**Kick-off memo: mobile roll manipulator**

Film and paper converters still put heavy rolls on their machines by hand or with a shared fork truck. We need a hand-pushed, battery-powered lifter that picks up a standing roll, raises it, turns it to lying and offers it to a mandrel. Our buyers run these machines for years and pay for their own repairs, so wearing parts must be standard and within reach.

**Rolls**
- 406 to 660 mm diameter, up to 762 mm long, up to 363 kg.
- The core stays free at both ends.
- They stand on a level indoor floor with 200 mm free around them.
- The roll's centre of gravity may lie 100 mm off the middle of the grip.
- The grip must hold twice the roll's weight, and be adjustable and readable for soft rolls.

**Movement**
- Mandrels are 0.7 to 1.7 m high.
- Full lift within 20 s; a quarter turn within 6 s, either way, without end stops.
- A power cut or burst line must not drop or release the roll.
- 50 rolls a shift on one charge, from a 24 V supply charged at a 120 V NEMA 5-15 outlet.

**Size**
- Passes doorways 1.0 m wide and 2.25 m high with the load carried low.
- Base no longer than 1.25 m, leaving out whatever holds the roll.
- Empty mass below 500 kg; one person pushes it loaded.
- Finger gaps around turning parts to ISO 13854.

**Business**
- 120 machines a year.
- Factory cost at most $12,000.
- We are a steel fabrication shop. There is no money for dies or moulds, only for simple jigs, and two fitters do final assembly.

Please come back with a layout, the load cases and a list of what must be tested.

---

**What a 363 kg roll asks of the machine**

The roll weighs 3.56 kN. The 660 mm roll governs stability and bending, because its centre lies furthest forward. The 406 mm roll governs how far the arms must close. A centre of gravity 100 mm off the grip asks 3.56 kN × 0.1 m = 356 N m of the rotation.

**Keeping the roll from tipping the machine**

1. **Two legs straddle the roll.** With wheels behind a 660 roll, its centre would lie at least 330 + 102 = 432 mm ahead of the axle. A fourfold margin would then need 500 kg centred 1.25 m behind the axle, beyond the end of the base. With the axle 465 mm ahead of the mast, the roll's centre overhangs by only 142 mm. A machine of about 400 kg, centred about 515 mm behind the axle, gives the same margin. Batteries and lift pump therefore go into a cabinet at the rear.

2. **The legs leave 698 mm between them.** Button heads on the inner axle screws keep that gap for the 660 roll. The legs slide in sockets and can be pulled out for larger clamps.

3. **Travel is by hand.** At a rolling resistance of 2%, 763 kg needs about 150 N, so a drive would add cost without need. Two fixed wheels, two swivel castors and a floor lock suffice while the roll is low.

**Reaching the floor and the mandrel**

4. **One ram with a chain doubles the stroke.** A direct cylinder with 1,524 mm of stroke cannot stand under a carriage whose chain shelf comes down to 281 mm. A 762 mm ram with one ANSI 60 chain moves the grip's axis from 381 to 1,905 mm. The lowest position is the middle of a standing 762 mm roll.

5. **The lift works at moderate pressure.** The 50.8 mm bore has 20.3 cm². At 59 bar it gives 12 kN, or 6 kN at the carriage. Roll, clamp and carriage weigh about 5.2 kN; the relief opens at 63 bar.

6. **Four rollers run in two facing S355 channels.** The overhang makes about 2.9 kN m. Over a roller spacing of 240 mm and two rails, that is 6 kN a roller. Bronze buttons take side thrust and adjust to the welded mast. S355 braces steady the mast's head; their estimated stress at rotation stall is 236 MPa against a yield of 355, still to be measured; their welds' fatigue life must also be worked out.

**Holding the outside without losing the core**

7. **Two arms press the roll against a back pad.** A mandrel would fill the core. Electric screws of equal thrust would need motors and supply on the turning side. Two 50 mm cylinders at 140 bar give 27.5 kN each in little room.

8. **The grip stays nearly constant over the range.** The cylinder's lever grows from 66 mm at a 406 roll to 93 mm at 660. After losses, the three pads together press with about 18 to 20 kN. At an assumed friction of 0.6, the weakest case holds 10.8 kN, three times the roll.

9. **Steel pads carry 9.5 mm rubber linings.** The two on the arms float; the back one is bolted. The linings' faces fit the 660 roll, so smaller rolls touch a narrower strip. A regulator with a gauge lowers the pressure for soft rolls.

**Turning without an end stop**

10. **An orbit motor drives the clamp by chain.** A rack or cylinder would have end stops; a geared slewing ring would strain the cost target. At 43 bar, 160 cc gives 109 N m. Through 57:13 that is 480 N m, about 400 after losses, against 356 needed. The motor's spring brake holds 160 × 57/13 = 700 N m.

11. **A 70 mm spindle runs in two taper roller bearings.** The 660 roll acts 523 mm ahead of the front cone; with the clamp, the moment is 2.07 kN m. That bends the 42CrMo4 shaft with 62 MPa, or about 140 in the shoulder's fillet, against a fatigue limit of about 300 when quenched and tempered. Even taken over the 49 mm between race centres, the front bearing sees about 48 kN, against a static rating of about 150 kN.

12. **The clamp's oil passes through the spindle.** Two drilled ways and a rotary union allow endless turning. A flow divider keeps the arms in step.

**Failing with the roll held**

13. **Valves hold the lift and the arms; the brake holds the rotation.** Each clamp cylinder has its own check valve. A velocity fuse shuts at 9 l/min, above the normal lowering flow of 6 and below the 12 that a burst line would pass. Clamping and unclamping each take two switches together. In a cross with the other two, these would lie 40 mm apart, within one hand's span. At opposite corners of the cabinet's top they are 262 mm apart; ISO 13851 asks 260.

14. **A second pump rides on the carriage.** Only one coiled electric cable then follows the lift, instead of oil hoses along the mast. Steel tubes serve fixed points on the carriage; hoses serve the union and the moving cylinders.

**How each family is made at 120 a year**

- Deck, arms and clamp plates: mild steel, cut and folded where needed; body plates are S355 and covers DC01 sheet. Folds replace weld seams and need no special dies.
- Legs, beams, rails and braces: sawn stock, with square or mitred ends for jig welding.
- Cabinet shell and door: punched, with louvres from standard tools, then folded.
- Spindle, housing, rollers and stubs: turned; bearing seats are ground where fit matters.
- Large sprocket: laser-cut C45, sufficient at 3 rpm: even the brake's 700 N m presses a single tooth with only about 60 MPa.
- Oil tubes: stainless steel, five of them bent; cut acetal clamps hold the four long ones on the carriage.
- Bought: pumps, cylinders, motor, valves, chains, bearings, wheels, batteries and switches.

Frame welds are finished before powder coating.

**Assembly for two fitters**

1. Weld and coat the frame; fit legs, wheels, castors and floor lock.
2. Fit the lift cylinder with its yoke.
3. Build the carriage on the bench, with spindle, motor, pump, valves and tubes.
4. Lower it into the rails from above; fit stop blocks, sheave and lift chain.
5. Bolt on the clamp body, close and tension the drive chain, then fit the covers.
6. Fit divider, back pad, cylinders, arms and pads.
7. Fit the wired cabinet, batteries, door and mast guard; fill, bleed and load test.

For service, the upper cover gives access to the chain's idler. The mast rollers use sealed standard bearings, the pivot bushes are replaceable, and a nipple greases the spindle.

**Check against the brief**

- Roll diameters and free core: met; the arms shut on 390 mm and open to 760.
- Roll lengths: missed for a standing full-weight roll under 562 mm long. Its middle lies more than 100 mm below the lowest axis, so it must first be raised on blocks. We must supply a stand onto which the machine lifts the roll and grips it again lower; this first lift, by the pads' lower part, is to be tested. Rolls of any weight under 381 − 102 = 279 mm are missed too, since they end below the lowered pads; may they be delivered on such stands?
- Space around the roll: met for a 660 roll, which the arms pass by about 155 mm; missed under about 570 mm. Beside a 406 roll the arms need 282 mm and the axle bolts 239; may small rolls stand further apart?
- Offset of 100 mm: to be tested; 400 N m after assumed losses, against 356.
- Grip of twice the weight: to be tested with real wraps. At full roll weight the gauge must show at least 93 bar, so soft, heavy rolls are a compromise. Pressure sensors must stop the lift when the grip is under twice the weight; taller pads need testing. Adjustment and reading are met, with 20 to 140 bar and a gauge.
- Mandrel heights: met, from about 510 mm, where the largest roll lies just clear of the wheels, to 1,905 mm. The fixed front wheels can't follow a mandrel sideways: does it slide into the core, or must these wheels swivel?
- Speed: 1,524 mm at 90 mm/s takes 17 s; a quarter turn at 3 rpm takes 5 s. To be timed under load.
- Power cut and burst line: to be tested.
- Shift: 45 A for 17 s and 32 A for 26 s use 0.44 Ah a roll, or 22 Ah for 50. The 35 Ah batteries are to be tested at these currents.
- 24 V supply and NEMA 5-15 charging: met, with two 12 V batteries in series and 2.5 A drawn of the outlet's 15.
- Doorway: met; 891 mm over the leg bolts, about 970 with the clamp turned across, and 2,040 high with the carriage low.
- Base: met, 1,128 mm over the lock's pedal.
- Mass and pushing: about 400 kg and 150 N, to be measured.
- Finger gaps: not assured at the rotator covers, where the 25 mm drawn to the turning clamp is just the ISO 13854 minimum; the body plates must be cut back, and the clamp cylinders' base pins set forward, by the build's tolerance. Missed where a roll or arm turns low over the wheels, for which see below. The closing pads remain a crushing point too: closing takes two switches, out of one hand's span, which guards the operator's hands but not a helper's. A scanner on the carriage that stops the arms when anyone reaches in must be worked out.
- Standard wearing parts: missed in part. Bearings, bushes, seals and chains are catalogue items; mast rollers, sheave, large sprocket, bronze buttons and pad linings are made to drawing. Catalogue mast rollers and sheave must replace ours, with rails and yoke to suit; may the rest be stocked spares?
- Factory cost: not costed, so the $12,000 isn't shown; a priced parts list with shop hours is needed first. Sawn and folded steel, the laser-cut sprocket and catalogue hydraulics serve it.

Weak spots remain. At full height the largest roll would tip the machine at roughly 8 degrees, so it travels low and on level floor. The castors need a brake that sets itself when the roll is raised, freed by a held lever for creeping. Neither this brake nor any other change named here is in the model yet; all are due before release. Nothing stops the operator from turning a long roll too near the floor; the axis should first be above about 660 mm. A mast switch must block turning below a height still to be worked out from ISO 13854. There is no slack-chain switch, only a keeper over the sheave. The switch must be fitted, to stop lowering before a caught carriage can drop.

design.py (build123d, millimetres) builds the pieces and their assembly, and ends with product, the parts list, where each made piece names the folder of its shop programs. Part 1 of 5:

FILE: design.py
"""Roll manipulator: a hand-pushed straddle lifter with 24 V hydraulic lift, roll clamp and endless rotation.

x runs rearward from the mast's front face. On the carriage, heights count from the rotation axis.
"""

import math

from build123d import *


# ---------------------------------------------------------------- Stock
GAUGE_16, GAUGE_14, GAUGE_12 = 1.52, 1.9, 2.66
QUARTER, FIVE_16, THREE_8, HALF, THREE_4 = 6.35, 7.94, 9.53, 12.7, 19.05
PLATE_BEND = 8  # inside radius of bends in 6.35 plate
WASHER_T, WASHER_10, WASHER_12, WASHER_16 = 1.6, 2, 2.5, 3
LEAD, CORNER_GAP = 0.5, 0.4  # lead-in chamfer; gap between the flanges of a pan
CLEAR = {4: 4.5, 5: 5.5, 6: 6.6, 8: 9, 10: 11, 12: 13.5, 16: 17.5}  # clearance holes
TAP_DRILL = {6: 5, 12: 10.2}
G_EIGHTH, G_QUARTER = (9.73, 0.907), (13.16, 1.337)  # ISO 228 oil ports: diameter, pitch

# ---------------------------------------------------------------- Base
DECK_L, DECK_W, DECK_Z = 533, 876, 181
SOCKET, SOCKET_L, SOCKET_WALL, TUBE_WALL, TUBE_R = 76.2, 515, 5.9, 4.76, 9.5  # receiver tube for the 63.5 legs
DECK_UNDER = DECK_Z - QUARTER
SOCKET_Z = DECK_UNDER - SOCKET / 2
LEG_Y = DECK_W / 2 - QUARTER - SOCKET / 2
BEAM_W, BEAM_L, VENT = 38.1, 2 * LEG_Y - SOCKET, 6
LEG, LEG_L, LEG_NOSE, LEG_CAP = 63.5, 825, -325, 57
LEG_Z = DECK_UNDER - SOCKET_WALL - LEG / 2  # the leg bears on the socket's upper wall
LEG_BOLT_X, LEG_STEP, LEG_SETTINGS = 65, 76.2, 4  # the legs pull out by 229 for larger clamps
LEG_SLEEVE_D, LEG_SLEEVE_L, LEG_HOLE = 19, SOCKET + 0.5, 19.5
WHEEL_D, WHEEL_W, WHEEL_RIM, AXLE_D, AXLE_HOLE = 203.2, 50.8, 146, 20, 12.5
AXLE_X, AXLE_Z = -465, WHEEL_D / 2
AXLE_TAP = 27
FORK_NOSE, FORK_KNEE, FORK_TAIL, FORK_CHIN = 36, 65, 216, 41  # from the axle
MOUNT_PLATE, MOUNT_HOLES, MOUNT_MARGIN = (101.6, 114.3), (66.7, 92), (20, 36)  # castors and floor lock
CASTOR_X, CASTOR_Y = 385, 215
CASTOR_D, CASTOR_TRAIL = 127, 40
CASTOR_H = DECK_UNDER - HALF
LOCK_X, LOCK_STROKE = 455, 20

# ---------------------------------------------------------------- Mast
MAST_TOP, MAST_W = 2040, 266.7
RAIL_D, RAIL_FLANGE = 76.2, 41.275
POST_W, POST_TOP, POST_Y, POST_WALL, POST_R = 50.8, 945, 127, 3, 6
TIE_Z = POST_TOP + POST_W / 2
BAND_H, BAND_L = 76.2, 280
BAND_ZS = (1485, MAST_TOP - BAND_H / 2)
BRACE, BRACE_X, BRACE_Y, BRACE_KNEE, BRACE_LEAN, BRACE_SLANT = 25.4, 476, 177.8, 1678, 35, 375
BRACE_WALL, BRACE_R = 3, 4  # braces and cross bar are cut from one structural tube, since the braces bend with the mast's head
BRACE_STUB_L = BRACE_Y + BRACE / 2 - MAST_W / 2 - HALF
CROSS_BAR_Z, GRIP_Z, HANDLE_D, HANDLE_L, GRIP_L, GRIP_BORE = 1215, 1048, 22.225, 120, 112, 21.5
GUARD_Z, GUARD_H, GUARD_W, GUARD_FRONT, GUARD_BACK, GUARD_BEND = 998, 962, 232, 79, 232, 3
MESH_PITCH, MESH_HOLE = (30.5, 13.5), (23.5, 10.4)
GUARD_SCREW_X, GUARD_SCREW_ZS = 95, [1100 + 257 * k for k in range(4)]
TAB_L, TAB_W = 31.75, 25.4
STOP_Z, STOP_L, STOP_REACH, STOP_SCREWS = 2028, 50.8, 31.75, (-15, 15)  # back-up stops across the whole tread of the upper rollers
STOP_SINK_D, STOP_SINK = 14, 9  # for the heads of two M8 screws

# ---------------------------------------------------------------- Lift
AXIS_Z, AXIS_LOWEST, LIFT = 1200, 381, 1524
RAM_X, RAM_OD, RAM_BORE, RAM_ROD = 152.4, 63.5, 50.8, 38.1
RAM_FOOT, RAM_CAP, RAM_PISTON, RAM_GLAND, RAM_NECK = 14, 30, 40, 60, 50  # lengths along the cylinder
RAM_STROKE, RAM_OUT = LIFT / 2, (AXIS_Z - AXIS_LOWEST) / 2
RAM_L = RAM_FOOT + RAM_CAP + RAM_STROKE + RAM_PISTON + RAM_GLAND
RAM_SCREW_Y, RAM_PORT_Z, RAM_PORT_X = 48, 212, 200
YOKE_Z = DECK_Z + RAM_L + RAM_NECK + RAM_OUT
YOKE_L, YOKE_GAP, YOKE_H = 57, 38.1, 100
SHEAVE_Z = YOKE_Z + YOKE_H
SHEAVE_R, SHEAVE_OD, SHEAVE_W, SHEAVE_GROOVE = 60.325, 130, 36, 29  # the chain is 27 wide over its pins
LIFT_CHAIN_PITCH, LIFT_CHAIN_H, LIFT_CHAIN_IN = 19.05, 18, 17.8  # ANSI 60 roller chain
KEEPER_D, KEEPER_GAP, KEEPER_EAR = 10, 3, 13  # a pin over the sheave keeps a slack chain in its groove
KEEPER_R = SHEAVE_R + LIFT_CHAIN_H / 2 + KEEPER_GAP + KEEPER_D / 2
ANCHOR_BAR = 31.75
ANCHOR_BAR_X = RAM_X + SHEAVE_R
ANCHOR_D, ANCHOR_HEAD, ANCHOR_EYE, ANCHOR_THREAD, ANCHOR_TONGUE = 22, 36, 28, 108, 20
ANCHOR_TIP_D, ANCHOR_TIP, SPLIT_PIN_HOLE, SPLIT_PIN_EDGE = 12, 14, 3.2, 7  # a plain tip for the split pin
ANCHOR_SHANK, ANCHOR_SET, ANCHOR_NUT, ANCHOR_THIN_NUT = ANCHOR_THREAD + ANCHOR_TIP, 25, 14.8, 8  # each anchor takes up 10 of chain
ANCHOR_FLATS, ANCHOR_HOLE = LIFT_CHAIN_IN - 0.3, 6.1
U_BOLT_Y = RAM_OD / 2 + 4
LINE_X, LINE_Z, LINE_D, LINE_WALL, LINE_BEND = 226, 702, 9.525, 1.2, 24
THROTTLE_Z, THROTTLE_L = 253, 78
BUSH_ID, BUSH_OD, BUSH_L, BUSH_FLANGE = 25, 28, 25, 1.5
PIN_D = BUSH_ID - 0.04  # f7
PIN_PLAY = 1.2  # each side, between welded and coated plates and what keeps a pin in them
CLIP_T, CLIP_GROOVE, CLIP_SLOT, CLIP_EDGE = 1.2, 23.9, 1.3, 2  # DIN 471 25 x 1.2

# ---------------------------------------------------------------- Carriage and rotator
PLATE_X = -82.55
PLATE_BACK = PLATE_X + HALF
BOX_NEAR, BOX_FAR, BOX_LOW, BOX_HIGH, BOX_FACE = -305, 178, -171, 282, PLATE_X - 63.5
EAR_Y, EAR_LOW, EAR_HIGH = 292, -85, 170  # carries the valves
SEAM, WINDOW, FINGER_GAP = -9.5, 304, 25  # body plates and cylinders pass the covers' face and window a finger's gap away, ISO 13854
COVER_SCREW_X, COVER_SCREWS = -97, (-133.5, -26.5, 26.5, 133.5)  # heights from the seam
COVER_RAIL_L, COVER_RAIL_W = 300, 25.4
CHEEK_Y, CHEEK_BACK, CHEEK_LOW, CHEEK_HIGH = 76.2, 70, -190, 120
ROLLER_D, ROLLER_W, ROLLER_LIP, ROLLER_LIP_D, ROLLER_ZS = 59.2, 21, 4, 42, (80, -160)
RACE_ID, RACE_OD, RACE_W = 25, 47, 16  # ball bearing 3005
STUB_D, ROLLER_SEAT = RACE_ID - 0.01, RACE_OD - 0.02  # g6, N7
STUB_COLLAR_D, STUB_COLLAR, STUB_SPIGOT, STUB_TAIL = 30, 9, 25.4, HALF + 6
STUB_RELIEF, STUB_TAP = 4, 24  # from the stub's face: the room for the button's plain neck, and the end of the thread
STUB_L = STUB_COLLAR + RACE_W + 0.1 + CLIP_SLOT + CLIP_EDGE
BUTTON_D, BUTTON_HEAD, BUTTON_L, BUTTON_NECK, BUTTON_FLATS, BUTTON_PLAY = 25, 5, 70, 3, 8, 0.3  # screws 2.5 in and 4 out to suit the welded mast
BUTTON_Y = MAST_W / 2 - FIVE_16 - BUTTON_PLAY
SHELF_Z, SHELF_NOSE = -100, 108
BEARING_ID, BEARING_OD, BEARING_T, BEARING_CUP, BEARING_CONE = 70, 110, 25, 19, 25  # 32014
CUP_XS, CUP_SEAT = (-59, -31.5), BEARING_OD - 0.04  # P7
HOUSING_OD, HOUSING_FLANGE_D, HOUSING_FLANGE, HOUSING_END, HOUSING_WAIST, HOUSING_BOLT = 127, 188, 12, 5.5, 98, 57
SPACER_D, SPACER_L = 80, CUP_XS[1] - CUP_XS[0] + 2 * (BEARING_T - BEARING_CONE)
GREASE_X, GREASE_WAY = sum(CUP_XS) / 2, 25.4
SEAL_ID, SEAL_OD, SEAL_W, SEAL_RING_L = 80, 115, 10, 13
SEAL_XS = (PLATE_X - HOUSING_FLANGE, HOUSING_END - SEAL_W)  # both lips point rearward, so that surplus grease leaves at the back
FLANGE_X, FLANGE_D, FLANGE_T, PILOT_D, PILOT_L, FLANGE_PCD = -119, 150, 22, 50, 24, 112  # the pilot stands out of the hub plate, so that the divider seats on it alone
SPINDLE_NOSE, SPINDLE_END, SPINDLE_SPIGOT, SPINDLE_THREAD = FLANGE_X - PILOT_L, 22, 3, 17  # M70 x 2, 6g, which the rear cone slides over
SHOULDER_FILLET, FLANGE_FILLET, CONE_CORNER = 1.4, 2, 1.5  # the cone's corner clears the shoulder's fillet
BEARING_NUT_D, BEARING_NUT_FACE, BEARING_NUT_W = 92, 85, 12  # KMK 14
JOURNAL, SLIP_JOURNAL = BEARING_ID + 0.02, BEARING_ID - 0.02  # m6 for the front cone, g6 for the rear one
OIL_WAY_D, OIL_WAYS, O_RING, O_RING_SEAT = 8, [(0, -9), (0, 9)], (9, 2), 1.5  # through the spindle, and sealed at both its faces
FACE_HOLES, FACE_TAP, FACE_GRIP, FACE_RECESS = (28, 16), 15, 38, 2.5  # union and divider each sit on a spigot, held by four M6 x 50
UNION_D, UNION_SHAFT, UNION_L, UNION_PORTS = 76, 46, 50, (15, 35)
UNION_ROD_X = SPINDLE_END + sum(UNION_PORTS) / 2
CHAIN_PITCH, CHAIN_ROLLER, CHAIN_IN, CHAIN_OUT, CHAIN_H, CHAIN_LINKS = 15.875, 10.16, 9.65, 16.6, 14.7, 76  # ISO 606 10B-1
WHEEL_TEETH, PINION_TEETH, IDLER_TEETH, TOOTH_W = 57, 13, 15, 9.1
CHAIN_X = FLANGE_X + FIVE_16 / 2
MOTOR_Y, MOTOR_Z, MOTOR_SHAFT, MOTOR_SHAFT_L = -226, 200, 25, 71
MOTOR_PILOT, MOTOR_PCD, BRAKE_L = 82.55, 106.4, 33  # SAE A flange; the brake is in the motor's nose, under the cover
MOTOR_SIDE, MOTOR_PORT_TOP, MOTOR_PORTS = 48, 30, (-61, -86)
IDLER_Y, IDLER_SLOT = -136, (194, 228)  # slid down its slot, the idler takes up a whole pitch of chain
IDLER_BORE, IDLER_RING_W, IDLER_SPACER_D = 16, 18.3, 40
IDLER_SPACER_L = PLATE_X - CHAIN_X - IDLER_RING_W / 2
PACK_X, PACK_Y, PACK_Z, PACK_BACK, PACK_SCREWS, PACK_PORTS = -17, -239, -65, 18, (-22, 22), (24, -3)
VALVE_Y, VALVE_W, VALVE_LOW, VALVE_HIGH, VALVE_BACK = 236, 106, 60, 160, -6
VALVE_PORT_YS, VALVE_FEED_Z, VALVE_SCREWS = (205, 235), 140, [(200, 75), (272, 145)]
COIL_YS, COIL_Z, COIL_L, CARTRIDGE = (208, 262), 88, 90, (19.05, 1.588)  # 3/4-16 cavities
REGULATOR_Y, REGULATOR_Z, REGULATOR_SCREWS, GAUGE_X = 264, -50, (-14, 14), -5
REGULATOR_TOP, REGULATOR_PORTS = REGULATOR_Z + 25, [(-48, REGULATOR_Y + y) for y in (-14, 14)]
ACCUMULATOR_X, ACCUMULATOR_D, ACCUMULATOR_L, HOLDING_VALVE = -31, 74, 103, (268, 138)
OIL_D, OIL_WALL, OIL_BEND = 6.35, 0.9, 16
FITTING_L, FITTING_SOCKET, NEEDLE_L = 22, 8, 62
HOSE_D, HOSE_BEND, HOSE_END_L, HOSE_SOCKET = 8, 34, 34, 12
MOTOR_LINE_X, MOTOR_LINE_ZS = PLATE_BACK + THREE_4, (320, 340)
FEED_LINE_X, FEED_LINE_ZS, FEED_RISERS, FEED_DROPS = -24, (286, 306), (48, 66), (83, 92)
CLAMP_LINE_X, CLAMP_LINE_ZS, CLAMP_LINE_TURNS = -22, (232, 250), (45, 60)
CLIP_YS, CLIP_LOW, CLIP_SCREWS, CLIP_GAP, CLIP_LAND, CLIP_TAP = (-100, 100), 235, (245, 268), 0.4, 6.5, 17
STAY_Y, STAY_Z, STAY_W = -180, 110, 25.4  # steadies the feed tubes' drop, behind the conduit body
LEAD_D, LEAD_Z, P_CLIP_YS, P_CLIP_T, P_CLIP_SCREW = 8, 146, (-130, 130), 1.2, 12  # the valves' lead crosses the rotator plate
BRACKET_Y, BRACKET_Z, BRACKET_H, BRACKET_L, BRACKET_FOOT = -292, 122, 40, 145, 40
BRACKET_SCREW_Y, BRACKET_SCREWS = -270, (-11, 11)
CONDUIT_X, CONDUIT_L, CONDUIT_DEEP, CONDUIT_SCREWS = 27, 101, 34, (0, 31)
RELAY_X, RELAY_Z, RELAY_SCREWS = 54, 62, (-11, 11)

# ---------------------------------------------------------------- Clamp
HUB_AF, HUB_BOLTS, SPROCKET_HOLE = 240, (80, 200), 10.4
HUB_X = FLANGE_X - THREE_4
CHAIN_GUARD_D, CHAIN_GUARD_BORE = 334, 242
BODY_T = HALF
BODY_W, BODY_BACK, BODY_FRONT, BODY_SEAT = 152.4, BOX_FACE - FINGER_GAP, -328, -261
BODY_TONGUE, BODY_WAIST, BODY_SHOULDER, BODY_NECK = 85, 110, 190, 262
PIVOT_X, PIVOT_Z, PIVOT_EAR, PIVOT_PIN_L = -337, 318, 28, 207
SLEEVE_D, SLEEVE_BORE, SLEEVE_SEAT = 38.1, 25.4, 22
PAD_H, PAD_R, LINING_BEVEL = 203.2, 346, 7  # the lining's radius suits the largest roll, 660
BACK_PAD_ARC, BACK_RIB_W, BACK_BOLT_ANGLE = 22, 32, 19
BACK_SHIM = 1  # each side of the back pad's ribs, chosen at assembly
ADAPTER_HOLE = (-283, 155)
JACK_X, JACK_Z, JACK_PIN, JACK_PIN_BAR = -184, 59, 16, 15.875
JACK_OD, JACK_BORE, JACK_ROD, JACK_L, JACK_SHUT, JACK_STROKE = 60, 50, 25, 228, 297, 75
JACK_CAP, JACK_PISTON, JACK_EYE, ROD_EYE_D = 36, 50, 40, 45
JACK_VALVE_X, JACK_VALVE, JACK_PORTS = 160, (45, 32, 52), [(44, -11), (44, 11)]  # the check valve's block on the barrel
DIVIDER, DIVIDER_PORTS = (72, 68), (52, 44)
# An arm's own sizes count from its pivot: rearward along its cheek, and outward.
ARM_ANGLE, ARM_RANGE, PAD_RANGE = 28.5, (-28.3, 22.3), (-12.6, 5.6)  # the stroke ends the arm's range: it shuts on 390 and opens to 760, for rolls of 406 to 660
ARM_W = BODY_W + 2 * BUSH_FLANGE + 0.6
WEB_W = ARM_W - 2 * QUARTER
ARM_ROOT, ARM_HEEL, ARM_TIP = -26, 161, -318
ARM_INSIDE, ARM_STEP, ARM_WAIST, ARM_BACK, ARM_KNEE_ANGLE = -28, 54, 119, 157, 20
ARM_LIP, ARM_BULKHEAD, WEB_SET = -8, 50, 5  # where the webs end behind the pivot; the inner one lies back from the sides' edges
ARM_ELBOW = ARM_HEEL - (ARM_BACK - ARM_STEP)
ARM_KNEE = ARM_ROOT - (ARM_WAIST - ARM_STEP) / math.tan(math.radians(ARM_KNEE_ANGLE))
ROD_EYE, PAD_EYE = (95, 32), (-386, 122)
TONGUE_ANGLE, TONGUE_W, TONGUE_NOSE, TONGUE_ROOT, TONGUE_NOTCH = 15, WEB_W, 18, 75, (16, 60)
PAD_PIN, PAD_STAND, PAD_FRONT, PAD_REAR = 13, 14.5, 15, 21  # the last two: degrees of arc from the pin
RIB_Y, RIB_FRONT, RIB_REAR, RIB_BOSS = TONGUE_W / 2 + 1, 13, 3, 14
SPRING_WIRE, SPRING_TURNS, SPRING_PITCH, SPRING_LEG, SPRING_WRAP, SPRING_FREE = 2.5, 18, 3, 45, 28, 180
SPRING_R = (THREE_4 + SPRING_WIRE) / 2
ROLL_D, ROLL_L, ROLL_CORE = 547, 2 * AXIS_LOWEST, 76.2

# ---------------------------------------------------------------- Cabinet
CABINET_X, CABINET_D, CABINET_W, CABINET_TOP = 323, 182, 304.8, 950
CABINET_H = CABINET_TOP - GAUGE_12 - DECK_Z
WALL_X, WALL_Y = CABINET_X + GAUGE_12, CABINET_W / 2 - GAUGE_12  # inner faces
TOP_L, TOP_LIP, KEEPER = 221, 15, (3, 19.05, 76)
DOOR_X, DOOR_D, DOOR_LOW, DOOR_HIGH = 533, 25, 185, 932
HINGE_X, HINGE_L, HINGE_LEAF, HINGE_T, HINGE_R = (CABINET_X + CABINET_D + DOOR_X - DOOR_D) / 2, 720, 17, 1.2, 2.8
HINGE_Z, HINGE_HOLE_X, HINGE_SCREWS, CLINCH_HOLE = 200, -10.5, [45 + 210 * k for k in range(4)], 5.4
LATCH_Y, LATCH_Z, LATCH_D, LATCH_FLATS, LATCH_GRIP = 105, 640, 19, 16, DOOR_X - CABINET_X - CABINET_D + KEEPER[0]
LOUVRE, LOUVRE_X, LOUVRE_ZS = (60, 14, 6), 428, [z + 19.5 * k for z, count in ((233, 5), (738, 6)) for k in range(count)]
DOOR_LOUVRE, DOOR_LOUVRE_ZS = (100, 14, 6), [z + 19.5 * k for z in (233, 750) for k in range(3)]
FLOOR_SCREWS = [(x, y) for x in (350, 485) for y in (-143, 143)]
BATTERY, BATTERY_BAY = (195, 130, 166), (200, 134)  # BCI size U1, which is 197 x 132 at most
BATTERY_X, BATTERY_Y = WALL_X + BATTERY_BAY[0] / 2, 3 + BATTERY_BAY[1] / 2
BATTERY_Z = DECK_Z + GAUGE_12
HOLD_DOWN_W, HOLD_DOWN_LEG = 38, 20
PUMP_X, PUMP_Y = 397, 48
PUMP_SCREW_XS = (361, 443.5)  # in the cabinet's far wall
CHARGER_X, CHARGER_Z, CHARGER_HOLES = 406, 806.5, (111, 183)
MASTER_X, MASTER_Z, MASTER, MASTER_SCREWS = 421, 627, (38, 60), [(-27, 23), (27, 23)]
INLET_X, INLET_Z, INLET_D, INLET_SCREWS = 425, 558, 43, (-27, 27)  # NEMA 5-15 flanged inlet
KEY_Z, KEY_D, LAMP_X, LAMP_Z, LAMP_D = 481, 22, 416, 434, 8
GLAND_Y, GLAND_Z, GLAND_D = -105, 676, 25
FUSE_Y, FUSE_Z, TERMINAL_Z, BLOCK_SCREWS = -62, 466, 604, (-45, 45)
FUSE_WAYS, TERMINAL_WAYS = [28 * k - 42 for k in range(4)], [12 * k - 66 for k in range(12)]
EARTH_X, EARTH_Y, EARTH_Z, EARTH_FLANGE, EARTH_NUT, TAG_T, TAG_L = 473, -112, 520, 1, 3.2, 0.8, 18.3
ROCKER_X, ROCKER_SPREAD, ROCKER_CUT = 418, (52, 58), (44, 22)
TWO_HAND = (58, 134)  # clamp and enable rockers, from the middle: 262 between their edges, beyond one hand's span

X, Y, Z = Vector(1, 0, 0), Vector(0, 1, 0), Vector(0, 0, 1)
SIDES = (-1, 1)
ON_FLOOR = (Align.CENTER, Align.CENTER, Align.MIN)
HANGING = (Align.CENTER, Align.CENTER, Align.MAX)


# ================================================================ Geometry that follows from the sizes
def sin(angle):
    return math.sin(math.radians(angle))


def cos(angle):
    return math.cos(math.radians(angle))


def polar(radius, angle, centre=(0, 0)):
    return (centre[0] + radius * cos(angle), centre[1] + radius * sin(angle))


def heading(a, b):
    return math.degrees(math.atan2(b[1] - a[1], b[0] - a[0]))


def tangent_point(point, centre, radius, side):
    """Where a line from the point touches the circle."""
    return polar(radius, heading(centre, point) + side * math.degrees(math.acos(radius / math.dist(point, centre))), centre)


def corners(size):
    return [(a * size[0] / 2, b * size[1] / 2) for a in SIDES for b in SIDES]


def pitch_radius(teeth):
    return CHAIN_PITCH / 2 / sin(180 / teeth)


def chain_way(idler_z):
    """The drive chain's arcs and straight runs, counterclockwise from the large sprocket: each sprocket's centre, its teeth (negative
    where the chain passes outside it), the chain's heading onto it, and the links that lie on it and in the run after it."""
    wheels = [((0, 0), WHEEL_TEETH), ((IDLER_Y, idler_z), -IDLER_TEETH), ((MOTOR_Y, MOTOR_Z), PINION_TEETH)]
    runs = []
    for (a, teeth), (b, next_teeth) in zip(wheels, wheels[1:] + wheels[:1]):
        lean = math.degrees(math.asin((pitch_radius(teeth) - pitch_radius(next_teeth)) / math.dist(a, b)))
        runs.append((heading(a, b) + lean, math.dist(a, b) * cos(lean) / CHAIN_PITCH))
    return [(centre, teeth, onto, (off - onto) * teeth / 360 % abs(teeth), run) for (centre, teeth), (onto, _), (off, run) in zip(wheels, runs[-1:] + runs, runs)]


def idler_height():
    """Where in its slot the idler draws a new chain taut."""
    low, high = IDLER_SLOT
    while high - low > 1e-6:
        middle = (low + high) / 2
        low, high = (middle, high) if sum(wrap + run for *_, wrap, run in chain_way(middle)) > CHAIN_LINKS else (low, middle)
    return low


def chain_pins():
    """The drive chain's pins; and for each sprocket the angle of one pin on it."""
    way = chain_way(idler_height())
    link, pins, angles = (90 - way[0][2]) * WHEEL_TEETH / 360 % 1, [], []
    for centre, teeth, onto, wrap, run in way:
        angles.append(onto + link * 360 / teeth - math.copysign(90, teeth))
        while link < wrap + run:
            along = onto + min(link, wrap) * 360 / teeth
            pins.append(polar(max(0, link - wrap) * CHAIN_PITCH, along, polar(pitch_radius(teeth), along - 90, centre)))
            link += 1
        link -= wrap + run
    return pins, angles


def on_arm(point):
    """A point of the upper arm, as x and height above the rotation axis."""
    return polar(math.hypot(*point), ARM_ANGLE + heading((0, 0), point), (PIVOT_X, PIVOT_Z))


IDLER_Z = idler_height()
MOTOR_BOLTS = [polar(MOTOR_PCD / 2, 45 + 90 * k) for k in range(4)]
ROLL_X = BODY_SEAT - QUARTER - THREE_8 - ROLL_D / 2
JACK_ANGLE, JACK_NOW = heading((JACK_X, JACK_Z), on_arm(ROD_EYE)), math.dist((JACK_X, JACK_Z), on_arm(ROD_EYE))
PAD_ANGLE = heading((ROLL_X, 0), on_arm(PAD_EYE)) - 90
SEAT_CENTRE = (BODY_SEAT - PAD_R, 0)
BACK_BOLTS = [polar(PAD_R + BACK_RIB_W / 2, s * BACK_BOLT_ANGLE) for s in SIDES]
FLANGE_BOLTS = [polar(FLANGE_PCD / 2, 30 + 60 * k) for k in range(6)]
HOUSING_BOLTS = corners((2 * HOUSING_BOLT, 2 * HOUSING_BOLT))
FACE_SCREWS = corners(FACE_HOLES)
CASTOR_BOLTS = [(CASTOR_X + x, s * CASTOR_Y + y) for s in SIDES for x, y in corners(MOUNT_HOLES[::-1])]
OUTER_WEB = [(ARM_TIP, ARM_BACK), (ARM_ELBOW, ARM_BACK), (ARM_HEEL, ARM_STEP), (ARM_HEEL, ARM_LIP)]
INNER_WEB = [(x, y + WEB_SET) for x, y in ((ARM_TIP, ARM_WAIST), (ARM_KNEE, ARM_WAIST), (ARM_ROOT, ARM_STEP), (ARM_BULKHEAD, ARM_STEP))]
SPROCKET_BOLTS = corners(HUB_BOLTS[::-1])
ROCKERS = [(0, -ROCKER_SPREAD[1], 0), (-TWO_HAND[0], TWO_HAND[1], 0), (ROCKER_SPREAD[0], 0, 90), (TWO_HAND[0], -TWO_HAND[1], 0)]  # lift, clamp, rotate, enable
TUBE_END = FITTING_L - FITTING_SOCKET  # from a port's face to the end of its tube


def lift_line():
    return [(WALL_X - TUBE_END - 6, 0, LINE_Z), (LINE_X, 0, LINE_Z), (LINE_X, 0, THROTTLE_Z + THROTTLE_L + TUBE_END + 6)]


def motor_line(k):
    x, y, z = MOTOR_LINE_X, MOTOR_Y + MOTOR_PORTS[k], MOTOR_LINE_ZS[k]
    return [(x, VALVE_PORT_YS[k], VALVE_HIGH + TUBE_END), (x, VALVE_PORT_YS[k], z), (x, y, z), (x, y, MOTOR_Z + MOTOR_PORT_TOP + NEEDLE_L - FITTING_SOCKET)]


def feed_line(k):
    far, near, z = VALVE_PORT_YS[k], PACK_Y + PACK_PORTS[k], FEED_LINE_ZS[k]
    return [(VALVE_BACK + TUBE_END, far, VALVE_FEED_Z), (FEED_RISERS[k], far, VALVE_FEED_Z), (FEED_RISERS[k], far, z), (FEED_LINE_X, far, z),
            (FEED_LINE_X, near, z), (FEED_DROPS[k], near, z), (FEED_DROPS[k], near, PACK_Z), (PACK_BACK + TUBE_END, near, PACK_Z)]


def clamp_hose(k):
    """From socket to socket of its hose ends. Hoses leave the rotary union free of side load."""
    x, y, z, socket = SPINDLE_END + UNION_PORTS[k], VALVE_PORT_YS[k], CLAMP_LINE_ZS[k], HOSE_END_L - HOSE_SOCKET
    return [(CLAMP_LINE_X, y, VALVE_HIGH + socket), (CLAMP_LINE_X, y, z), (CLAMP_LINE_X, CLAMP_LINE_TURNS[k], z), (x, 0, z), (x, 0, UNION_D / 2 - 3 + socket)]


DROPS = [Vector(x, PACK_Y + y) for x, y in zip(FEED_DROPS, PACK_PORTS)]  # the feed tubes' drops, from above
DROP_MIDDLE, DROP_PITCH, DROP_ALONG = (DROPS[0] + DROPS[1]) / 2, (DROPS[1] - DROPS[0]).length, (DROPS[1] - DROPS[0]).normalized()
DROP_OUT = Z.cross(DROP_ALONG)
STAY_SEAT = DROP_MIDDLE - DROP_OUT * THREE_8
STAY = [(PLATE_BACK, STAY_Y), *[tuple(STAY_SEAT + DROP_ALONG * run)[:2] for run in ((STAY_Y - STAY_SEAT.Y) / DROP_ALONG.Y, DROP_PITCH / 2 + CLIP_LAND)]]


def mesh_field(columns):
    """Centres of the diamonds in one face of the guard: across from its middle, and up from its lower edge."""
    rows = int((GUARD_H - 2 * MESH_PITCH[1]) / MESH_PITCH[1])
    low = (GUARD_H - (rows - 0.5) * MESH_PITCH[1]) / 2
    return [((c - (columns - 1) / 2) * MESH_PITCH[0] / 2, low + (r + c % 2 / 2) * MESH_PITCH[1]) for c in range(columns) for r in range(rows)]


GUARD_SIDE = GUARD_BACK - GUARD_FRONT - GUARD_BEND - GAUGE_16  # flat width of a side
GUARD_SCREWS = [(GUARD_SCREW_X - GUARD_FRONT - GUARD_SIDE / 2, z - GUARD_Z) for z in GUARD_SCREW_ZS]
MESH_BACK = mesh_field(13)
MESH_SIDE = [p for p in mesh_field(8) if all(abs(p[0] - u) / MESH_HOLE[0] + abs(p[1] - v) / MESH_HOLE[1] > 1.2 for u, v in GUARD_SCREWS)]


# ================================================================ Shapes that several pieces share
def box_tube(w, h, wall, radius, length):
    with BuildPart() as part:
        with BuildSketch():
            RectangleRounded(w, h, radius)
            RectangleRounded(w - 2 * wall, h - 2 * wall, radius - wall, mode=Mode.SUBTRACT)
        extrude(amount=length)
    return part.part


def turned(profile):
    """A body of revolution about z from its half section: (diameter, z) all round."""
    with BuildPart() as part:
        with BuildSketch(Plane.XZ):
            with BuildLine():
                Polyline([(d / 2, z) for d, z in profile], close=True)
            make_face()
        revolve(axis=Axis.Z)
    return part.part


def ring(bore, outside, length, lead=LEAD):
    return turned([(bore + 2 * lead, 0), (outside - 2 * lead, 0), (outside, lead), (outside, length - lead), (outside - 2 * lead, length), (bore + 2 * lead, length), (bore, length - lead), (bore, lead)])


def hexagon(flats, low, high):
    """A hexagon with chamfered corners."""
    wide, drop = flats / cos(30), 0.062 * flats
    with BuildPart() as part:
        with BuildSketch(Plane.XY.offset(low)):
            RegularPolygon(flats / 2, 6, major_radius=False)
        extrude(amount=high - low)
        add(turned([(0, low), (flats - 0.1, low), (wide + 0.1, low + drop), (wide + 0.1, high - drop), (flats - 0.1, high), (0, high)]), mode=Mode.INTERSECT)
    return part.part


def flange(a, b, t, radius, height, grow=(0, 0)):
    """A flange folded up from the edge a to b of a sheet on z = 0, which lies to its left. Past the bend it grows at both ends."""
    along = (Vector(*b) - Vector(*a)).normalized()
    section = Plane(origin=Vector(*b), x_dir=along.cross(Z), z_dir=-along)
    with BuildPart() as part:
        with BuildSketch(section):
            with Locations((0, radius + t)):
                Circle(radius + t)
                Circle(radius, mode=Mode.SUBTRACT)
            Rectangle(radius + t, radius + t, align=Align.MIN, mode=Mode.INTERSECT)
        extrude(amount=math.dist(a, b))
        if height > radius + t:
            with BuildSketch(section.offset(-grow[1])):
                with Locations((radius, radius + t)):
                    Rectangle(t, height - radius - t, align=Align.MIN)
            extrude(amount=math.dist(a, b) + sum(grow))
    return part.part


def pan(width, length, t, radius, height):
    """A sheet from y = 0 to length with flanges on both sides and at its far end; the sides close the corners."""
    edge = radius + t
    x, y = width / 2 - edge, length - edge
    with BuildPart() as part:
        Box(2 * x, y, t, align=(Align.CENTER, Align.MIN, Align.MIN))
        add(flange((x, 0), (x, y), t, radius, height, (0, edge)))
        add(flange((-x, y), (-x, 0), t, radius, height, (edge, 0)))
        add(flange((x, y), (-x, y), t, radius, height, (radius - CORNER_GAP, radius - CORNER_GAP)))
    return part.part


def louvre(length, width, height):
    """The hood of a louvre on z = 0, open toward -y."""
    with BuildPart() as part:
        with BuildSketch(Plane.YZ):
            Polygon((-width / 2, 0), (width / 2, 0), (-width / 2, height), align=None)
        extrude(amount=length / 2, both=True)
        with BuildSketch(Plane.XZ):
            Trapezoid(length, height, 45, align=(Align.CENTER, Align.MIN))
        extrude(amount=width, both=True, mode=Mode.INTERSECT)
    return part.part


def bent_web(points, side, radii, width=WEB_W):
    """A folded strip of plate, such as those between the arm's sides; the points and radii are those of its outer face."""
    with BuildPart() as part:
        with BuildSketch():
            with BuildLine():
                FilletPolyline(*points, radius=radii)
                offset(amount=QUARTER, side=side)
            make_face()
        extrude(amount=width / 2, both=True)
    return part.part


def rolled(radius, t, start, end):
    """A pad's layer, rolled about z, from its outer radius inward."""
    with BuildPart() as part:
        with BuildSketch(Plane.XZ.rotated((0, 0, start))):
            with Locations((radius - t / 2, 0)):
                Rectangle(t, PAD_H)
        revolve(axis=Axis.Z, revolution_arc=end - start)
    return part.part


def bevelled_lining(start, end):
    """A pad's rubber, skived at both ends so that a roll rides onto it."""
    with BuildPart() as part:
        add(rolled(PAD_R - QUARTER, THREE_8, start, end))
        chamfer(part.edges().filter_by(Axis.Z).sort_by_distance((0, 0, 0))[:2], LINING_BEVEL)
    return part.part


def oil_tube(points, d=OIL_D, wall=OIL_WALL, radius=OIL_BEND):
    """A bent tube whose first end is its origin."""
    points = [Vector(p) - Vector(points[0]) for p in points]
    with BuildPart() as part:
        with BuildLine() as path:
            FilletPolyline(*points, radius=radius)
        with BuildSketch(Plane(origin=points[0], z_dir=points[1])):
            Circle(d / 2)
            Circle(d / 2 - wall, mode=Mode.SUBTRACT)
        sweep(path=path.wire())
    return part.part


def cross_pinned(d, length, holes, hole):
    """A plain pin about its middle, chamfered, with cross holes along x."""
    with BuildPart() as part:
        Cylinder(d / 2, length)
        chamfer(part.edges().filter_by(GeomType.CIRCLE), 1)
        with Locations(*[(0, 0, z) for z in holes]):
            Cylinder(hole / 2, 2 * d, rotation=(0, 90, 0), mode=Mode.SUBTRACT)
    return part.part


def sprocket_outline(teeth, seat):
    """Teeth for the drive chain, with a gap on +x: round seats, straight flanks and a land at the tip."""
    radius, half = pitch_radius(teeth), 180 / teeth
    flank, top = 20 + half, radius * cos(half) + 0.27 * CHAIN_PITCH
    foot = (radius - seat * sin(flank), seat * cos(flank))
    rise = (top - foot[0] * cos(half) - foot[1] * sin(half)) / cos(flank - half)
    tip = polar(rise, flank, foot)
    with BuildSketch() as outline:
        with BuildLine():
            for k in range(teeth):
                tip_a, foot_a, root, foot_b, tip_b, next_tip = [Vector(*p).rotate(Axis.Z, 2 * half * (k + turn)) for p, turn in (
                    ((tip[0], -tip[1]), 0), ((foot[0], -foot[1]), 0), ((radius - seat, 0), 0), (foot, 0), (tip, 0), ((tip[0], -tip[1]), 1))]
                Line(tip_a, foot_a)
                ThreePointArc(foot_a, root, foot_b)
                Polyline(foot_b, tip_b, next_tip)
        make_face()
    return outline.sketch


def mesh_panel(width, centres):
    """One flat face of the guard."""
    a, b = MESH_HOLE[0] / 2, MESH_HOLE[1] / 2
    rim = Wire.make_polygon([(-width / 2, 0), (width / 2, 0), (width / 2, GUARD_H), (-width / 2, GUARD_H)])
    holes = [Wire.make_polygon([(u - a, v), (u, v + b), (u + a, v), (u, v - b)]) for u, v in centres]
    return Face(rim, holes)


# ================================================================ Base
def make_deck():
    """Lies upside down: x across the machine, y rearward from the front edge."""
    with BuildPart() as deck:
        add(pan(DECK_W, DECK_L, QUARTER, PLATE_BEND, QUARTER + SOCKET))
        with BuildSketch(Plane.YZ):
            with Locations((LEG_BOLT_X, DECK_Z - SOCKET_Z)):
                Circle(CLEAR[12] / 2)
        extrude(amount=DECK_W, both=True, mode=Mode.SUBTRACT)
        with Locations(*[(s * RAM_SCREW_Y, RAM_X) for s in SIDES], *[(y, x) for x, y in FLOOR_SCREWS], (0, BATTERY_X)):
            Hole(6 / 2)
        with Locations(*[(y, x) for x, y in CASTOR_BOLTS]):
            Hole(CLEAR[10] / 2)
    return deck.part


def make_leg_socket():
    with BuildPart() as socket:
        add(box_tube(SOCKET, SOCKET, SOCKET_WALL, TUBE_R, SOCKET_L))
        with Locations(Plane.YZ * Pos(0, LEG_BOLT_X)):
            Hole(LEG_HOLE / 2)
    return socket.part


def make_cross_beam():
    with BuildPart() as beam:
        add(box_tube(BEAM_W, SOCKET, TUBE_WALL, TUBE_R, BEAM_L))
        with Locations((0, -SOCKET / 2, BEAM_L / 2)):  # vent and drain
            Cylinder(VENT / 2, 3 * TUBE_WALL, rotation=(90, 0, 0), mode=Mode.SUBTRACT)
    return beam.part


def mount_pad(hole):
    with BuildPart() as pad:
        with BuildSketch():
            RectangleRounded(MOUNT_PLATE[0] + MOUNT_MARGIN[0], MOUNT_PLATE[1] + MOUNT_MARGIN[1], 6)
        extrude(amount=HALF)
        with Locations(*corners(MOUNT_HOLES)):
            Hole(hole / 2)
    return pad.part


def make_castor_pad():
    return mount_pad(CLEAR[10])


def make_floor_lock_pad():
    """Tapped, since the cabinet stands over it."""
    return mount_pad(10)


def make_leg():
    with BuildPart() as leg:
        add(box_tube(LEG, LEG, TUBE_WALL, TUBE_R, LEG_L))
        with Locations(*[Plane.YZ * Pos(SOCKET_Z - LEG_Z, LEG_BOLT_X - LEG_NOSE + k * LEG_STEP) for k in range(LEG_SETTINGS)]):
            Hole(LEG_HOLE / 2)
    return leg.part


def make_leg_cap():
    with BuildPart() as cap:
        with BuildSketch():
            RectangleRounded(LEG_CAP, LEG_CAP, TUBE_R - (LEG - LEG_CAP) / 2)
        extrude(amount=GAUGE_12)
    return cap.part


def make_leg_sleeve():
    """Pins the leg in its socket; the bolt clamps it against the deck's edge, and spares both tubes."""
    with BuildPart() as sleeve:
        add(ring(AXLE_HOLE, LEG_SLEEVE_D, LEG_SLEEVE_L))
    return sleeve.part


def make_fork_plate():
    top = LEG_Z + LEG / 2 - AXLE_Z
    with BuildPart() as fork:
        with BuildSketch() as outline:
            Polygon((-FORK_NOSE, -FORK_CHIN), (FORK_KNEE, -FORK_CHIN), (FORK_TAIL, top - LEG), (FORK_TAIL, top), (-FORK_NOSE, top), align=None)
            fillet(outline.vertices(), 6)
            Circle(AXLE_HOLE / 2, mode=Mode.SUBTRACT)
        extrude(amount=QUARTER)
    return fork.part


def make_axle_sleeve():
    """Tapped M12 from both ends, so that only a button head faces the roll."""
    outside = AXLE_D - 0.05
    half = [(outside, LEAD), (outside - 2 * LEAD, 0), (12, 0), (12, AXLE_TAP), (TAP_DRILL[12], AXLE_TAP)]
    with BuildPart() as sleeve:
        add(turned(half + [(d, LEG - z) for d, z in half[::-1]]))
    return sleeve.part


# ================================================================ Mast
def make_mast_rail():
    with BuildPart() as rail:
        with BuildSketch():
            Rectangle(RAIL_D, RAIL_FLANGE, align=(Align.CENTER, Align.MIN))
            with Locations((0, FIVE_16)):
                Rectangle(RAIL_D - 2 * FIVE_16, RAIL_FLANGE, align=(Align.CENTER, Align.MIN), mode=Mode.SUBTRACT)
        extrude(amount=MAST_TOP - DECK_Z)
        with Locations(*[Plane.XZ * Pos(x, STOP_Z - DECK_Z) for x in STOP_SCREWS]):
            Hole(8 / 2)
    return rail.part


def make_mast_post():
    with BuildPart() as post:
        add(box_tube(RAIL_D, POST_W, POST_WALL, POST_R, POST_TOP - DECK_Z))
    return post.part


def make_low_tie():
    with BuildPart() as tie:  # solid, since it hands the rail's bending to the post
        Box(POST_W, POST_W, ANCHOR_BAR_X - ANCHOR_BAR / 2 - RAIL_D, align=ON_FLOOR)
    return tie.part


def make_anchor_bar():
    with BuildPart() as anchor:
        Box(ANCHOR_BAR, 2 * POST_Y + POST_W, POST_W)
        Hole(CLEAR[16] / 2)
        with Locations(*[Plane.YZ * Pos(s * U_BOLT_Y, 0) for s in SIDES]):
            Hole(CLEAR[8] / 2)
    return anchor.part


def make_cylinder_saddle():
    with BuildPart() as saddle:
        Box(38.1, ANCHOR_BAR_X - ANCHOR_BAR / 2 - RAM_X - RAM_OD / 2, 40, align=ON_FLOOR)
    return saddle.part


def make_band_side():
    with BuildPart() as side:
        Box(HALF, BAND_H, BAND_L, align=ON_FLOOR)
    return side.part


def make_band_back():
    with BuildPart() as back:
        Box(HALF, BAND_H, MAST_W, align=ON_FLOOR)
    return back.part


def mitred_brace(length):
    with BuildPart() as brace:
        add(box_tube(BRACE, BRACE, BRACE_WALL, BRACE_R, length + BRACE))
        split(bisect_by=Plane(origin=(0, 0, length), z_dir=(-sin(BRACE_LEAN / 2), 0, cos(BRACE_LEAN / 2))), keep=Keep.BOTTOM)
    return brace.part


def make_brace_upright():
    return mitred_brace(BRACE_KNEE - DECK_Z)


def make_brace_slant():
    return mitred_brace(BRACE_SLANT - BRACE / 2)


def make_brace_stub():
    with BuildPart() as stub:
        Box(BRACE, BRACE, BRACE_STUB_L, align=ON_FLOOR)
    return stub.part


def make_cross_bar():
    with BuildPart() as cross:
        add(box_tube(BRACE, BRACE, BRACE_WALL, BRACE_R, 2 * BRACE_Y - BRACE))
    return cross.part


def make_handle():
    with BuildPart() as handle:
        with BuildSketch():
            Circle(HANDLE_D / 2)
            Circle(HANDLE_D / 2 - GAUGE_14, mode=Mode.SUBTRACT)
        extrude(amount=HANDLE_L)
    return handle.part


def make_guard_tab():
    with BuildPart() as tab:
        Box(TAB_W, QUARTER, TAB_L, align=ON_FLOOR)
        with Locations(Plane.XZ * Pos(0, GUARD_SCREW_X - RAIL_D)):
            Hole(6 / 2)
    return tab.part


def make_mast_guard():
    """Its back lies on z = 0 and its sides rise from it."""
    edge = GUARD_BEND + GAUGE_16
    x = GUARD_W / 2 - edge
    with BuildPart() as guard:
        faces = [mesh_panel(2 * x, MESH_BACK)]
        side = mesh_panel(GUARD_SIDE, MESH_SIDE).make_holes([Wire.make_circle(CLEAR[6] / 2, Plane((u, v, 0))) for u, v in GUARD_SCREWS])
        faces += [Plane(origin=(at, 0, edge + GUARD_SIDE / 2), x_dir=-Z, z_dir=X) * side for at in (x + GUARD_BEND, -GUARD_W / 2)]
        panels = [Solid.extrude(face, way * GAUGE_16) for face, way in zip(faces, (Z, X, X))]
        bends = [flange((x, 0), (x, GUARD_H), GAUGE_16, GUARD_BEND, edge), flange((-x, GUARD_H), (-x, 0), GAUGE_16, GUARD_BEND, edge)]
        add(panels + bends, clean=False)
    return guard.part


def make_stop_block():
    with BuildPart() as block:
        Box(STOP_L, THREE_4, STOP_REACH, align=ON_FLOOR)
        with Locations(*[(x, 0, STOP_REACH) for x in STOP_SCREWS]):
            CounterBoreHole(CLEAR[8] / 2, STOP_SINK_D / 2, STOP_SINK)
    return block.part


# ================================================================ Lift
def make_yoke_base():
    with BuildPart() as base:
        Box(YOKE_L, YOKE_GAP, THREE_4, align=ON_FLOOR)
        Hole(CLEAR[12] / 2)
    return base.part


def make_yoke_side():
    with BuildPart() as side:
        with BuildSketch():
            Polygon((-YOKE_L / 2, -YOKE_H), (YOKE_L / 2, -YOKE_H), (YOKE_L / 2, YOKE_L / 2), (KEEPER_EAR, KEEPER_R + KEEPER_EAR), (-KEEPER_EAR, KEEPER_R + KEEPER_EAR), (-YOKE_L / 2, YOKE_L / 2), align=None)
        extrude(amount=THREE_8)
        fillet(side.edges().filter_by(Axis.Z).group_by(Axis.Y)[-1], 10)
        Hole(BUSH_ID / 2)
        with Locations((0, KEEPER_R)):
            Hole(KEEPER_D / 2)
    return side.part


def make_sheave():
    root, rim = 2 * SHEAVE_R - LIFT_CHAIN_H, (SHEAVE_W - SHEAVE_GROOVE) / 2
    with BuildPart() as sheave:
        add(ring(BUSH_OD, SHEAVE_OD, SHEAVE_W))
        add(turned([(root, rim), (SHEAVE_OD + 1, rim), (SHEAVE_OD + 1, SHEAVE_W - rim), (root, SHEAVE_W - rim)]), mode=Mode.SUBTRACT)
    return sheave.part


def clip_end(d, groove):
    """The end of a 25 mm pin, from its tip back to the circlip groove that starts at this z."""
    tip = groove + CLIP_SLOT + CLIP_EDGE
    return [(d - 1, tip), (d, tip - 0.5), (d, groove + CLIP_SLOT), (CLIP_GROOVE, groove + CLIP_SLOT), (CLIP_GROOVE, groove), (d, groove)]


SHEAVE_PIN_GRIP, SHEAVE_PIN_HEAD = YOKE_GAP + 2 * (THREE_8 + PIN_PLAY), (31, 5)


def make_sheave_pin():
    d, head = SHEAVE_PIN_HEAD
    with BuildPart() as pin:
        add(turned([(0, SHEAVE_PIN_GRIP + CLIP_SLOT + CLIP_EDGE), *clip_end(PIN_D, SHEAVE_PIN_GRIP), (PIN_D, 0), (d, 0), (d, -head), (0, -head)]))
    return pin.part


def make_chain_anchor():
    """An M16 stud with a cross-drilled tip below z = 0, and a tongue for the chain's connecting link above."""
    with BuildPart() as anchor:
        add(turned([(0, ANCHOR_HEAD), (ANCHOR_D, ANCHOR_HEAD), (ANCHOR_D, 0), (16, 0), (16, 2 - ANCHOR_THREAD), (ANCHOR_TIP_D, -ANCHOR_THREAD),
                    (ANCHOR_TIP_D, 1 - ANCHOR_SHANK), (ANCHOR_TIP_D - 2, -ANCHOR_SHANK), (0, -ANCHOR_SHANK)]))
        with Locations(*[(0, s * (ANCHOR_FLATS + ANCHOR_D) / 2, ANCHOR_HEAD) for s in SIDES]):
            Box(2 * ANCHOR_D, ANCHOR_D, ANCHOR_TONGUE, align=HANGING, mode=Mode.SUBTRACT)
        with Locations(Plane.XZ * Pos(0, ANCHOR_EYE)):
            Hole(ANCHOR_HOLE / 2)
        with Locations(Plane.XZ * Pos(0, SPLIT_PIN_EDGE - ANCHOR_SHANK)):
            Hole(SPLIT_PIN_HOLE / 2)
    return anchor.part


def make_lift_tube():
    return oil_tube(lift_line(), LINE_D, LINE_WALL, LINE_BEND)

# ================================================================ Carriage and rotator
PLATE_CLEAR_HOLES = [(12, HOUSING_BOLTS), (8, [(PACK_Y + y, PACK_Z) for y in PACK_SCREWS] + VALVE_SCREWS), (6, [(REGULATOR_Y + y, REGULATOR_Z) for y in REGULATOR_SCREWS]),
                     (10, [(MOTOR_Y + y, MOTOR_Z + z) for y, z in MOTOR_BOLTS])]
PLATE_TAPPED_HOLES = [(y, z) for y in CLIP_YS for z in CLIP_SCREWS] + [(BRACKET_SCREW_Y, BRACKET_Z + z) for z in BRACKET_SCREWS]


def make_rotator_plate():
    """x across the machine and y up, from the rotation axis."""
    with BuildPart() as plate:
        with BuildSketch() as outline:
            Polygon((BOX_NEAR, BOX_LOW), (BOX_FAR, BOX_LOW), (BOX_FAR, EAR_LOW), (EAR_Y, EAR_LOW), (EAR_Y, EAR_HIGH), (BOX_FAR, EAR_HIGH), (BOX_FAR, BOX_HIGH), (BOX_NEAR, BOX_HIGH), align=None)
            fillet(outline.vertices().group_by(Axis.X)[-1], 10)
            Circle(HOUSING_OD / 2, mode=Mode.SUBTRACT)
            with Locations((MOTOR_Y, MOTOR_Z)):
                Circle(MOTOR_PILOT / 2, mode=Mode.SUBTRACT)
            with Locations((IDLER_Y, sum(IDLER_SLOT) / 2)):
                SlotCenterToCenter(IDLER_SLOT[1] - IDLER_SLOT[0], CLEAR[16], rotation=90, mode=Mode.SUBTRACT)
        extrude(amount=HALF)
        for size, places in PLATE_CLEAR_HOLES:
            with Locations(*places):
                Hole(CLEAR[size] / 2)
        with Locations(*PLATE_TAPPED_HOLES):
            Hole(6 / 2)
        with Locations(*[(y, LEAD_Z + P_CLIP_SCREW) for y in P_CLIP_YS]):
            Hole(4 / 2)
    return plate.part


def make_carriage_cheek():
    with BuildPart() as cheek:
        with BuildSketch() as outline:
            Polygon((PLATE_BACK, BOX_LOW), (0, CHEEK_LOW), (CHEEK_BACK, CHEEK_LOW), (CHEEK_BACK, CHEEK_HIGH), (PLATE_BACK, CHEEK_HIGH), align=None)
            fillet(outline.vertices().group_by(Axis.X)[-1], 12)
            with Locations(*[(RAIL_D / 2, z) for z in ROLLER_ZS]):
                Circle((STUB_SPIGOT + 0.2) / 2, mode=Mode.SUBTRACT)
        extrude(amount=HALF)
    return cheek.part


def make_chain_shelf():
    """Ties the cheeks together and carries the lift chain's anchor on its nose."""
    half = [(PLATE_BACK, CHEEK_Y), (CHEEK_BACK - 10, CHEEK_Y), (SHELF_NOSE, 20)]
    with BuildPart() as shelf:
        with BuildSketch():
            Polygon(*[(x, -y) for x, y in half], *half[::-1], align=None)
        extrude(amount=THREE_4)
        with Locations((RAM_X - SHEAVE_R, 0)):
            Hole(CLEAR[16] / 2)
        with Locations((UNION_ROD_X, 0)):
            Hole(CLEAR[8] / 2)
    return shelf.part


def make_carriage_tie():
    with BuildPart() as tie:
        Box(HALF, BAND_H, 2 * CHEEK_Y, align=ON_FLOOR)
        with Locations(Plane.YZ * Pos(GREASE_X - PLATE_BACK - BAND_H / 2, CHEEK_Y)):  # lets a grease gun through
            Hole(GREASE_WAY / 2)
    return tie.part


def make_cover_rail():
    with BuildPart() as rail:
        Box(COVER_RAIL_W, QUARTER, COVER_RAIL_L)
        with Locations(*[Plane.XZ * Pos(COVER_SCREW_X - PLATE_X + COVER_RAIL_W / 2, z) for z in COVER_SCREWS]):
            Hole(5 / 2)
    return rail.part


def make_roller_stub():
    """z = 0 is the cheek's outer face; the spigot is welded on the inside, and the thread lies away from the weld, behind a counterbore."""
    tap, relief = STUB_L - STUB_TAP, STUB_L - STUB_RELIEF
    with BuildPart() as stub:
        add(turned([(12, tap), (12, relief), (AXLE_HOLE, relief), (AXLE_HOLE, STUB_L), *clip_end(STUB_D, STUB_L - CLIP_EDGE - CLIP_SLOT), (STUB_D, STUB_COLLAR), (STUB_COLLAR_D, STUB_COLLAR), (STUB_COLLAR_D, 0),
                    (STUB_SPIGOT, 0), (STUB_SPIGOT, 1 - STUB_TAIL), (STUB_SPIGOT - 2, -STUB_TAIL), (AXLE_HOLE, -STUB_TAIL), (AXLE_HOLE, tap)]))
    return stub.part


def make_mast_roller():
    """The bearing is pressed in up to the lip, which faces the cheek."""
    with BuildPart() as roller:
        add(turned([(ROLLER_LIP_D + 1, 0), (ROLLER_D - 2, 0), (ROLLER_D, 1), (ROLLER_D, ROLLER_W - 1), (ROLLER_D - 2, ROLLER_W), (ROLLER_SEAT + 1, ROLLER_W), (ROLLER_SEAT, ROLLER_W - LEAD),
                    (ROLLER_SEAT, ROLLER_LIP), (ROLLER_LIP_D, ROLLER_LIP), (ROLLER_LIP_D, LEAD)]))
    return roller.part


def make_thrust_button():
    """Its greased face, z = 0, runs on the rail's web. The M12 stem is set by its flats from inside the carriage, and locked by a nut."""
    end = BUTTON_HEAD + BUTTON_L
    with BuildPart() as button:
        add(turned([(0, 0), (BUTTON_D - 2, 0), (BUTTON_D, 1), (BUTTON_D, BUTTON_HEAD), (12, BUTTON_HEAD), (12, end - 1), (10, end), (0, end)]))
        with Locations(*[(0, s * (BUTTON_FLATS + 12) / 2, end) for s in SIDES]):
            Box(BUTTON_D, 12, BUTTON_FLATS, align=HANGING, mode=Mode.SUBTRACT)
    return button.part


def make_bearing_housing():
    """z = 0 is the rotator plate's front face, and z runs rearward. Cups and seals each stop on a shoulder."""
    front, rear, (cup_a, cup_b), outside = -HOUSING_FLANGE, HOUSING_END - PLATE_X, [x - PLATE_X for x in CUP_XS], HOUSING_OD - 0.05
    mouth = [(SEAL_OD + 2, 0), (SEAL_OD, 1), (SEAL_OD, SEAL_W), (CUP_SEAT + 1, SEAL_W), (CUP_SEAT, SEAL_W + LEAD)]
    with BuildPart() as housing:
        add(turned([(HOUSING_FLANGE_D, front), (HOUSING_FLANGE_D, 0), (outside, 0), (outside, rear - 1), (outside - 2, rear), *[(d, rear - z) for d, z in mouth],
                    (CUP_SEAT, cup_b), (HOUSING_WAIST, cup_b), (HOUSING_WAIST, cup_a), (CUP_SEAT, cup_a), *[(d, front + z) for d, z in mouth[::-1]]]))
        with Locations(*[(x, y, front) for x, y in HOUSING_BOLTS]):
            Cylinder(12 / 2, HOUSING_FLANGE, align=ON_FLOOR, mode=Mode.SUBTRACT)
        with Locations(Plane(origin=(0, HOUSING_OD / 2, GREASE_X - PLATE_X), z_dir=Y)):
            Hole(6 / 2, HOUSING_OD / 2)
    return housing.part


SPINDLE_L, SPINDLE_SHOULDER = SPINDLE_END - FLANGE_X, CUP_XS[0] - BEARING_T - FLANGE_X
SPINDLE_STEP, SPINDLE_TAIL = SPINDLE_SHOULDER + BEARING_T + 1, SPINDLE_L - SPINDLE_SPIGOT
SPINDLE_NUT = SPINDLE_TAIL - SPINDLE_THREAD - 2
SPINDLE_FILLETS = [(SEAL_ID, FLANGE_T, FLANGE_FILLET), (JOURNAL, SPINDLE_SHOULDER, SHOULDER_FILLET)]


def make_spindle():
    """z = 0 is the flange's front face. Its tail is threaded M70 x 2, and two drilled ways carry the clamp's oil from end to end.
    The clamp and the largest rated roll bend it with 2070 N m: 62 MPa at the front cone, and about 140 in its fillet."""
    pilot = PILOT_D - 0.05
    with BuildPart() as spindle:
        add(turned([(0, -PILOT_L), (pilot - 1, -PILOT_L), (pilot, LEAD - PILOT_L), (pilot, 0), (FLANGE_D - 2, 0), (FLANGE_D, 1), (FLANGE_D, FLANGE_T), (SEAL_ID, FLANGE_T),
                    (SEAL_ID, SPINDLE_SHOULDER - 1), (SEAL_ID - 2, SPINDLE_SHOULDER), (JOURNAL, SPINDLE_SHOULDER), (JOURNAL, SPINDLE_STEP), (SLIP_JOURNAL, SPINDLE_STEP + 1),
                    (SLIP_JOURNAL, SPINDLE_NUT - 2), (BEARING_ID, SPINDLE_NUT), (BEARING_ID, SPINDLE_TAIL - 1.5), (BEARING_ID - 3, SPINDLE_TAIL),
                    (pilot, SPINDLE_TAIL), (pilot, SPINDLE_L - LEAD), (pilot - 1, SPINDLE_L), (0, SPINDLE_L)]))
        for d, z, radius in SPINDLE_FILLETS:
            fillet(spindle.edges().filter_by(GeomType.CIRCLE).sort_by_distance((d / 2, 0, z))[0], radius)
        with Locations(*FLANGE_BOLTS):
            Cylinder(12 / 2, FLANGE_T, align=ON_FLOOR, mode=Mode.SUBTRACT)
        with Locations(*OIL_WAYS):
            Hole(OIL_WAY_D / 2)
        with Locations(Plane.XY.offset(SPINDLE_L), Plane(origin=(0, 0, -PILOT_L), x_dir=X, z_dir=-Z)):
            with Locations(*FACE_SCREWS):
                Hole(6 / 2, FACE_TAP)
                Hole(TAP_DRILL[6] / 2, FACE_TAP + 3)
    return spindle.part


def make_seal_ring():
    with BuildPart() as sleeve:
        add(ring(SLIP_JOURNAL + 0.1, SEAL_ID, SEAL_RING_L))
    return sleeve.part


def make_cone_spacer():
    """Its length sets the bearings' preload, and lets the nut clamp both cones tight."""
    with BuildPart() as spacer:
        add(ring(SLIP_JOURNAL + 0.1, SPACER_D, SPACER_L))
    return spacer.part


def make_large_sprocket():
    with BuildPart() as sprocket:
        with BuildSketch():
            add(sprocket_outline(WHEEL_TEETH, CHAIN_ROLLER / 2 + 0.15))
            Circle((FLANGE_D + 0.3) / 2, mode=Mode.SUBTRACT)
            with Locations(*SPROCKET_BOLTS):
                Circle(SPROCKET_HOLE / 2, mode=Mode.SUBTRACT)
        extrude(amount=FIVE_16)
    return sprocket.part
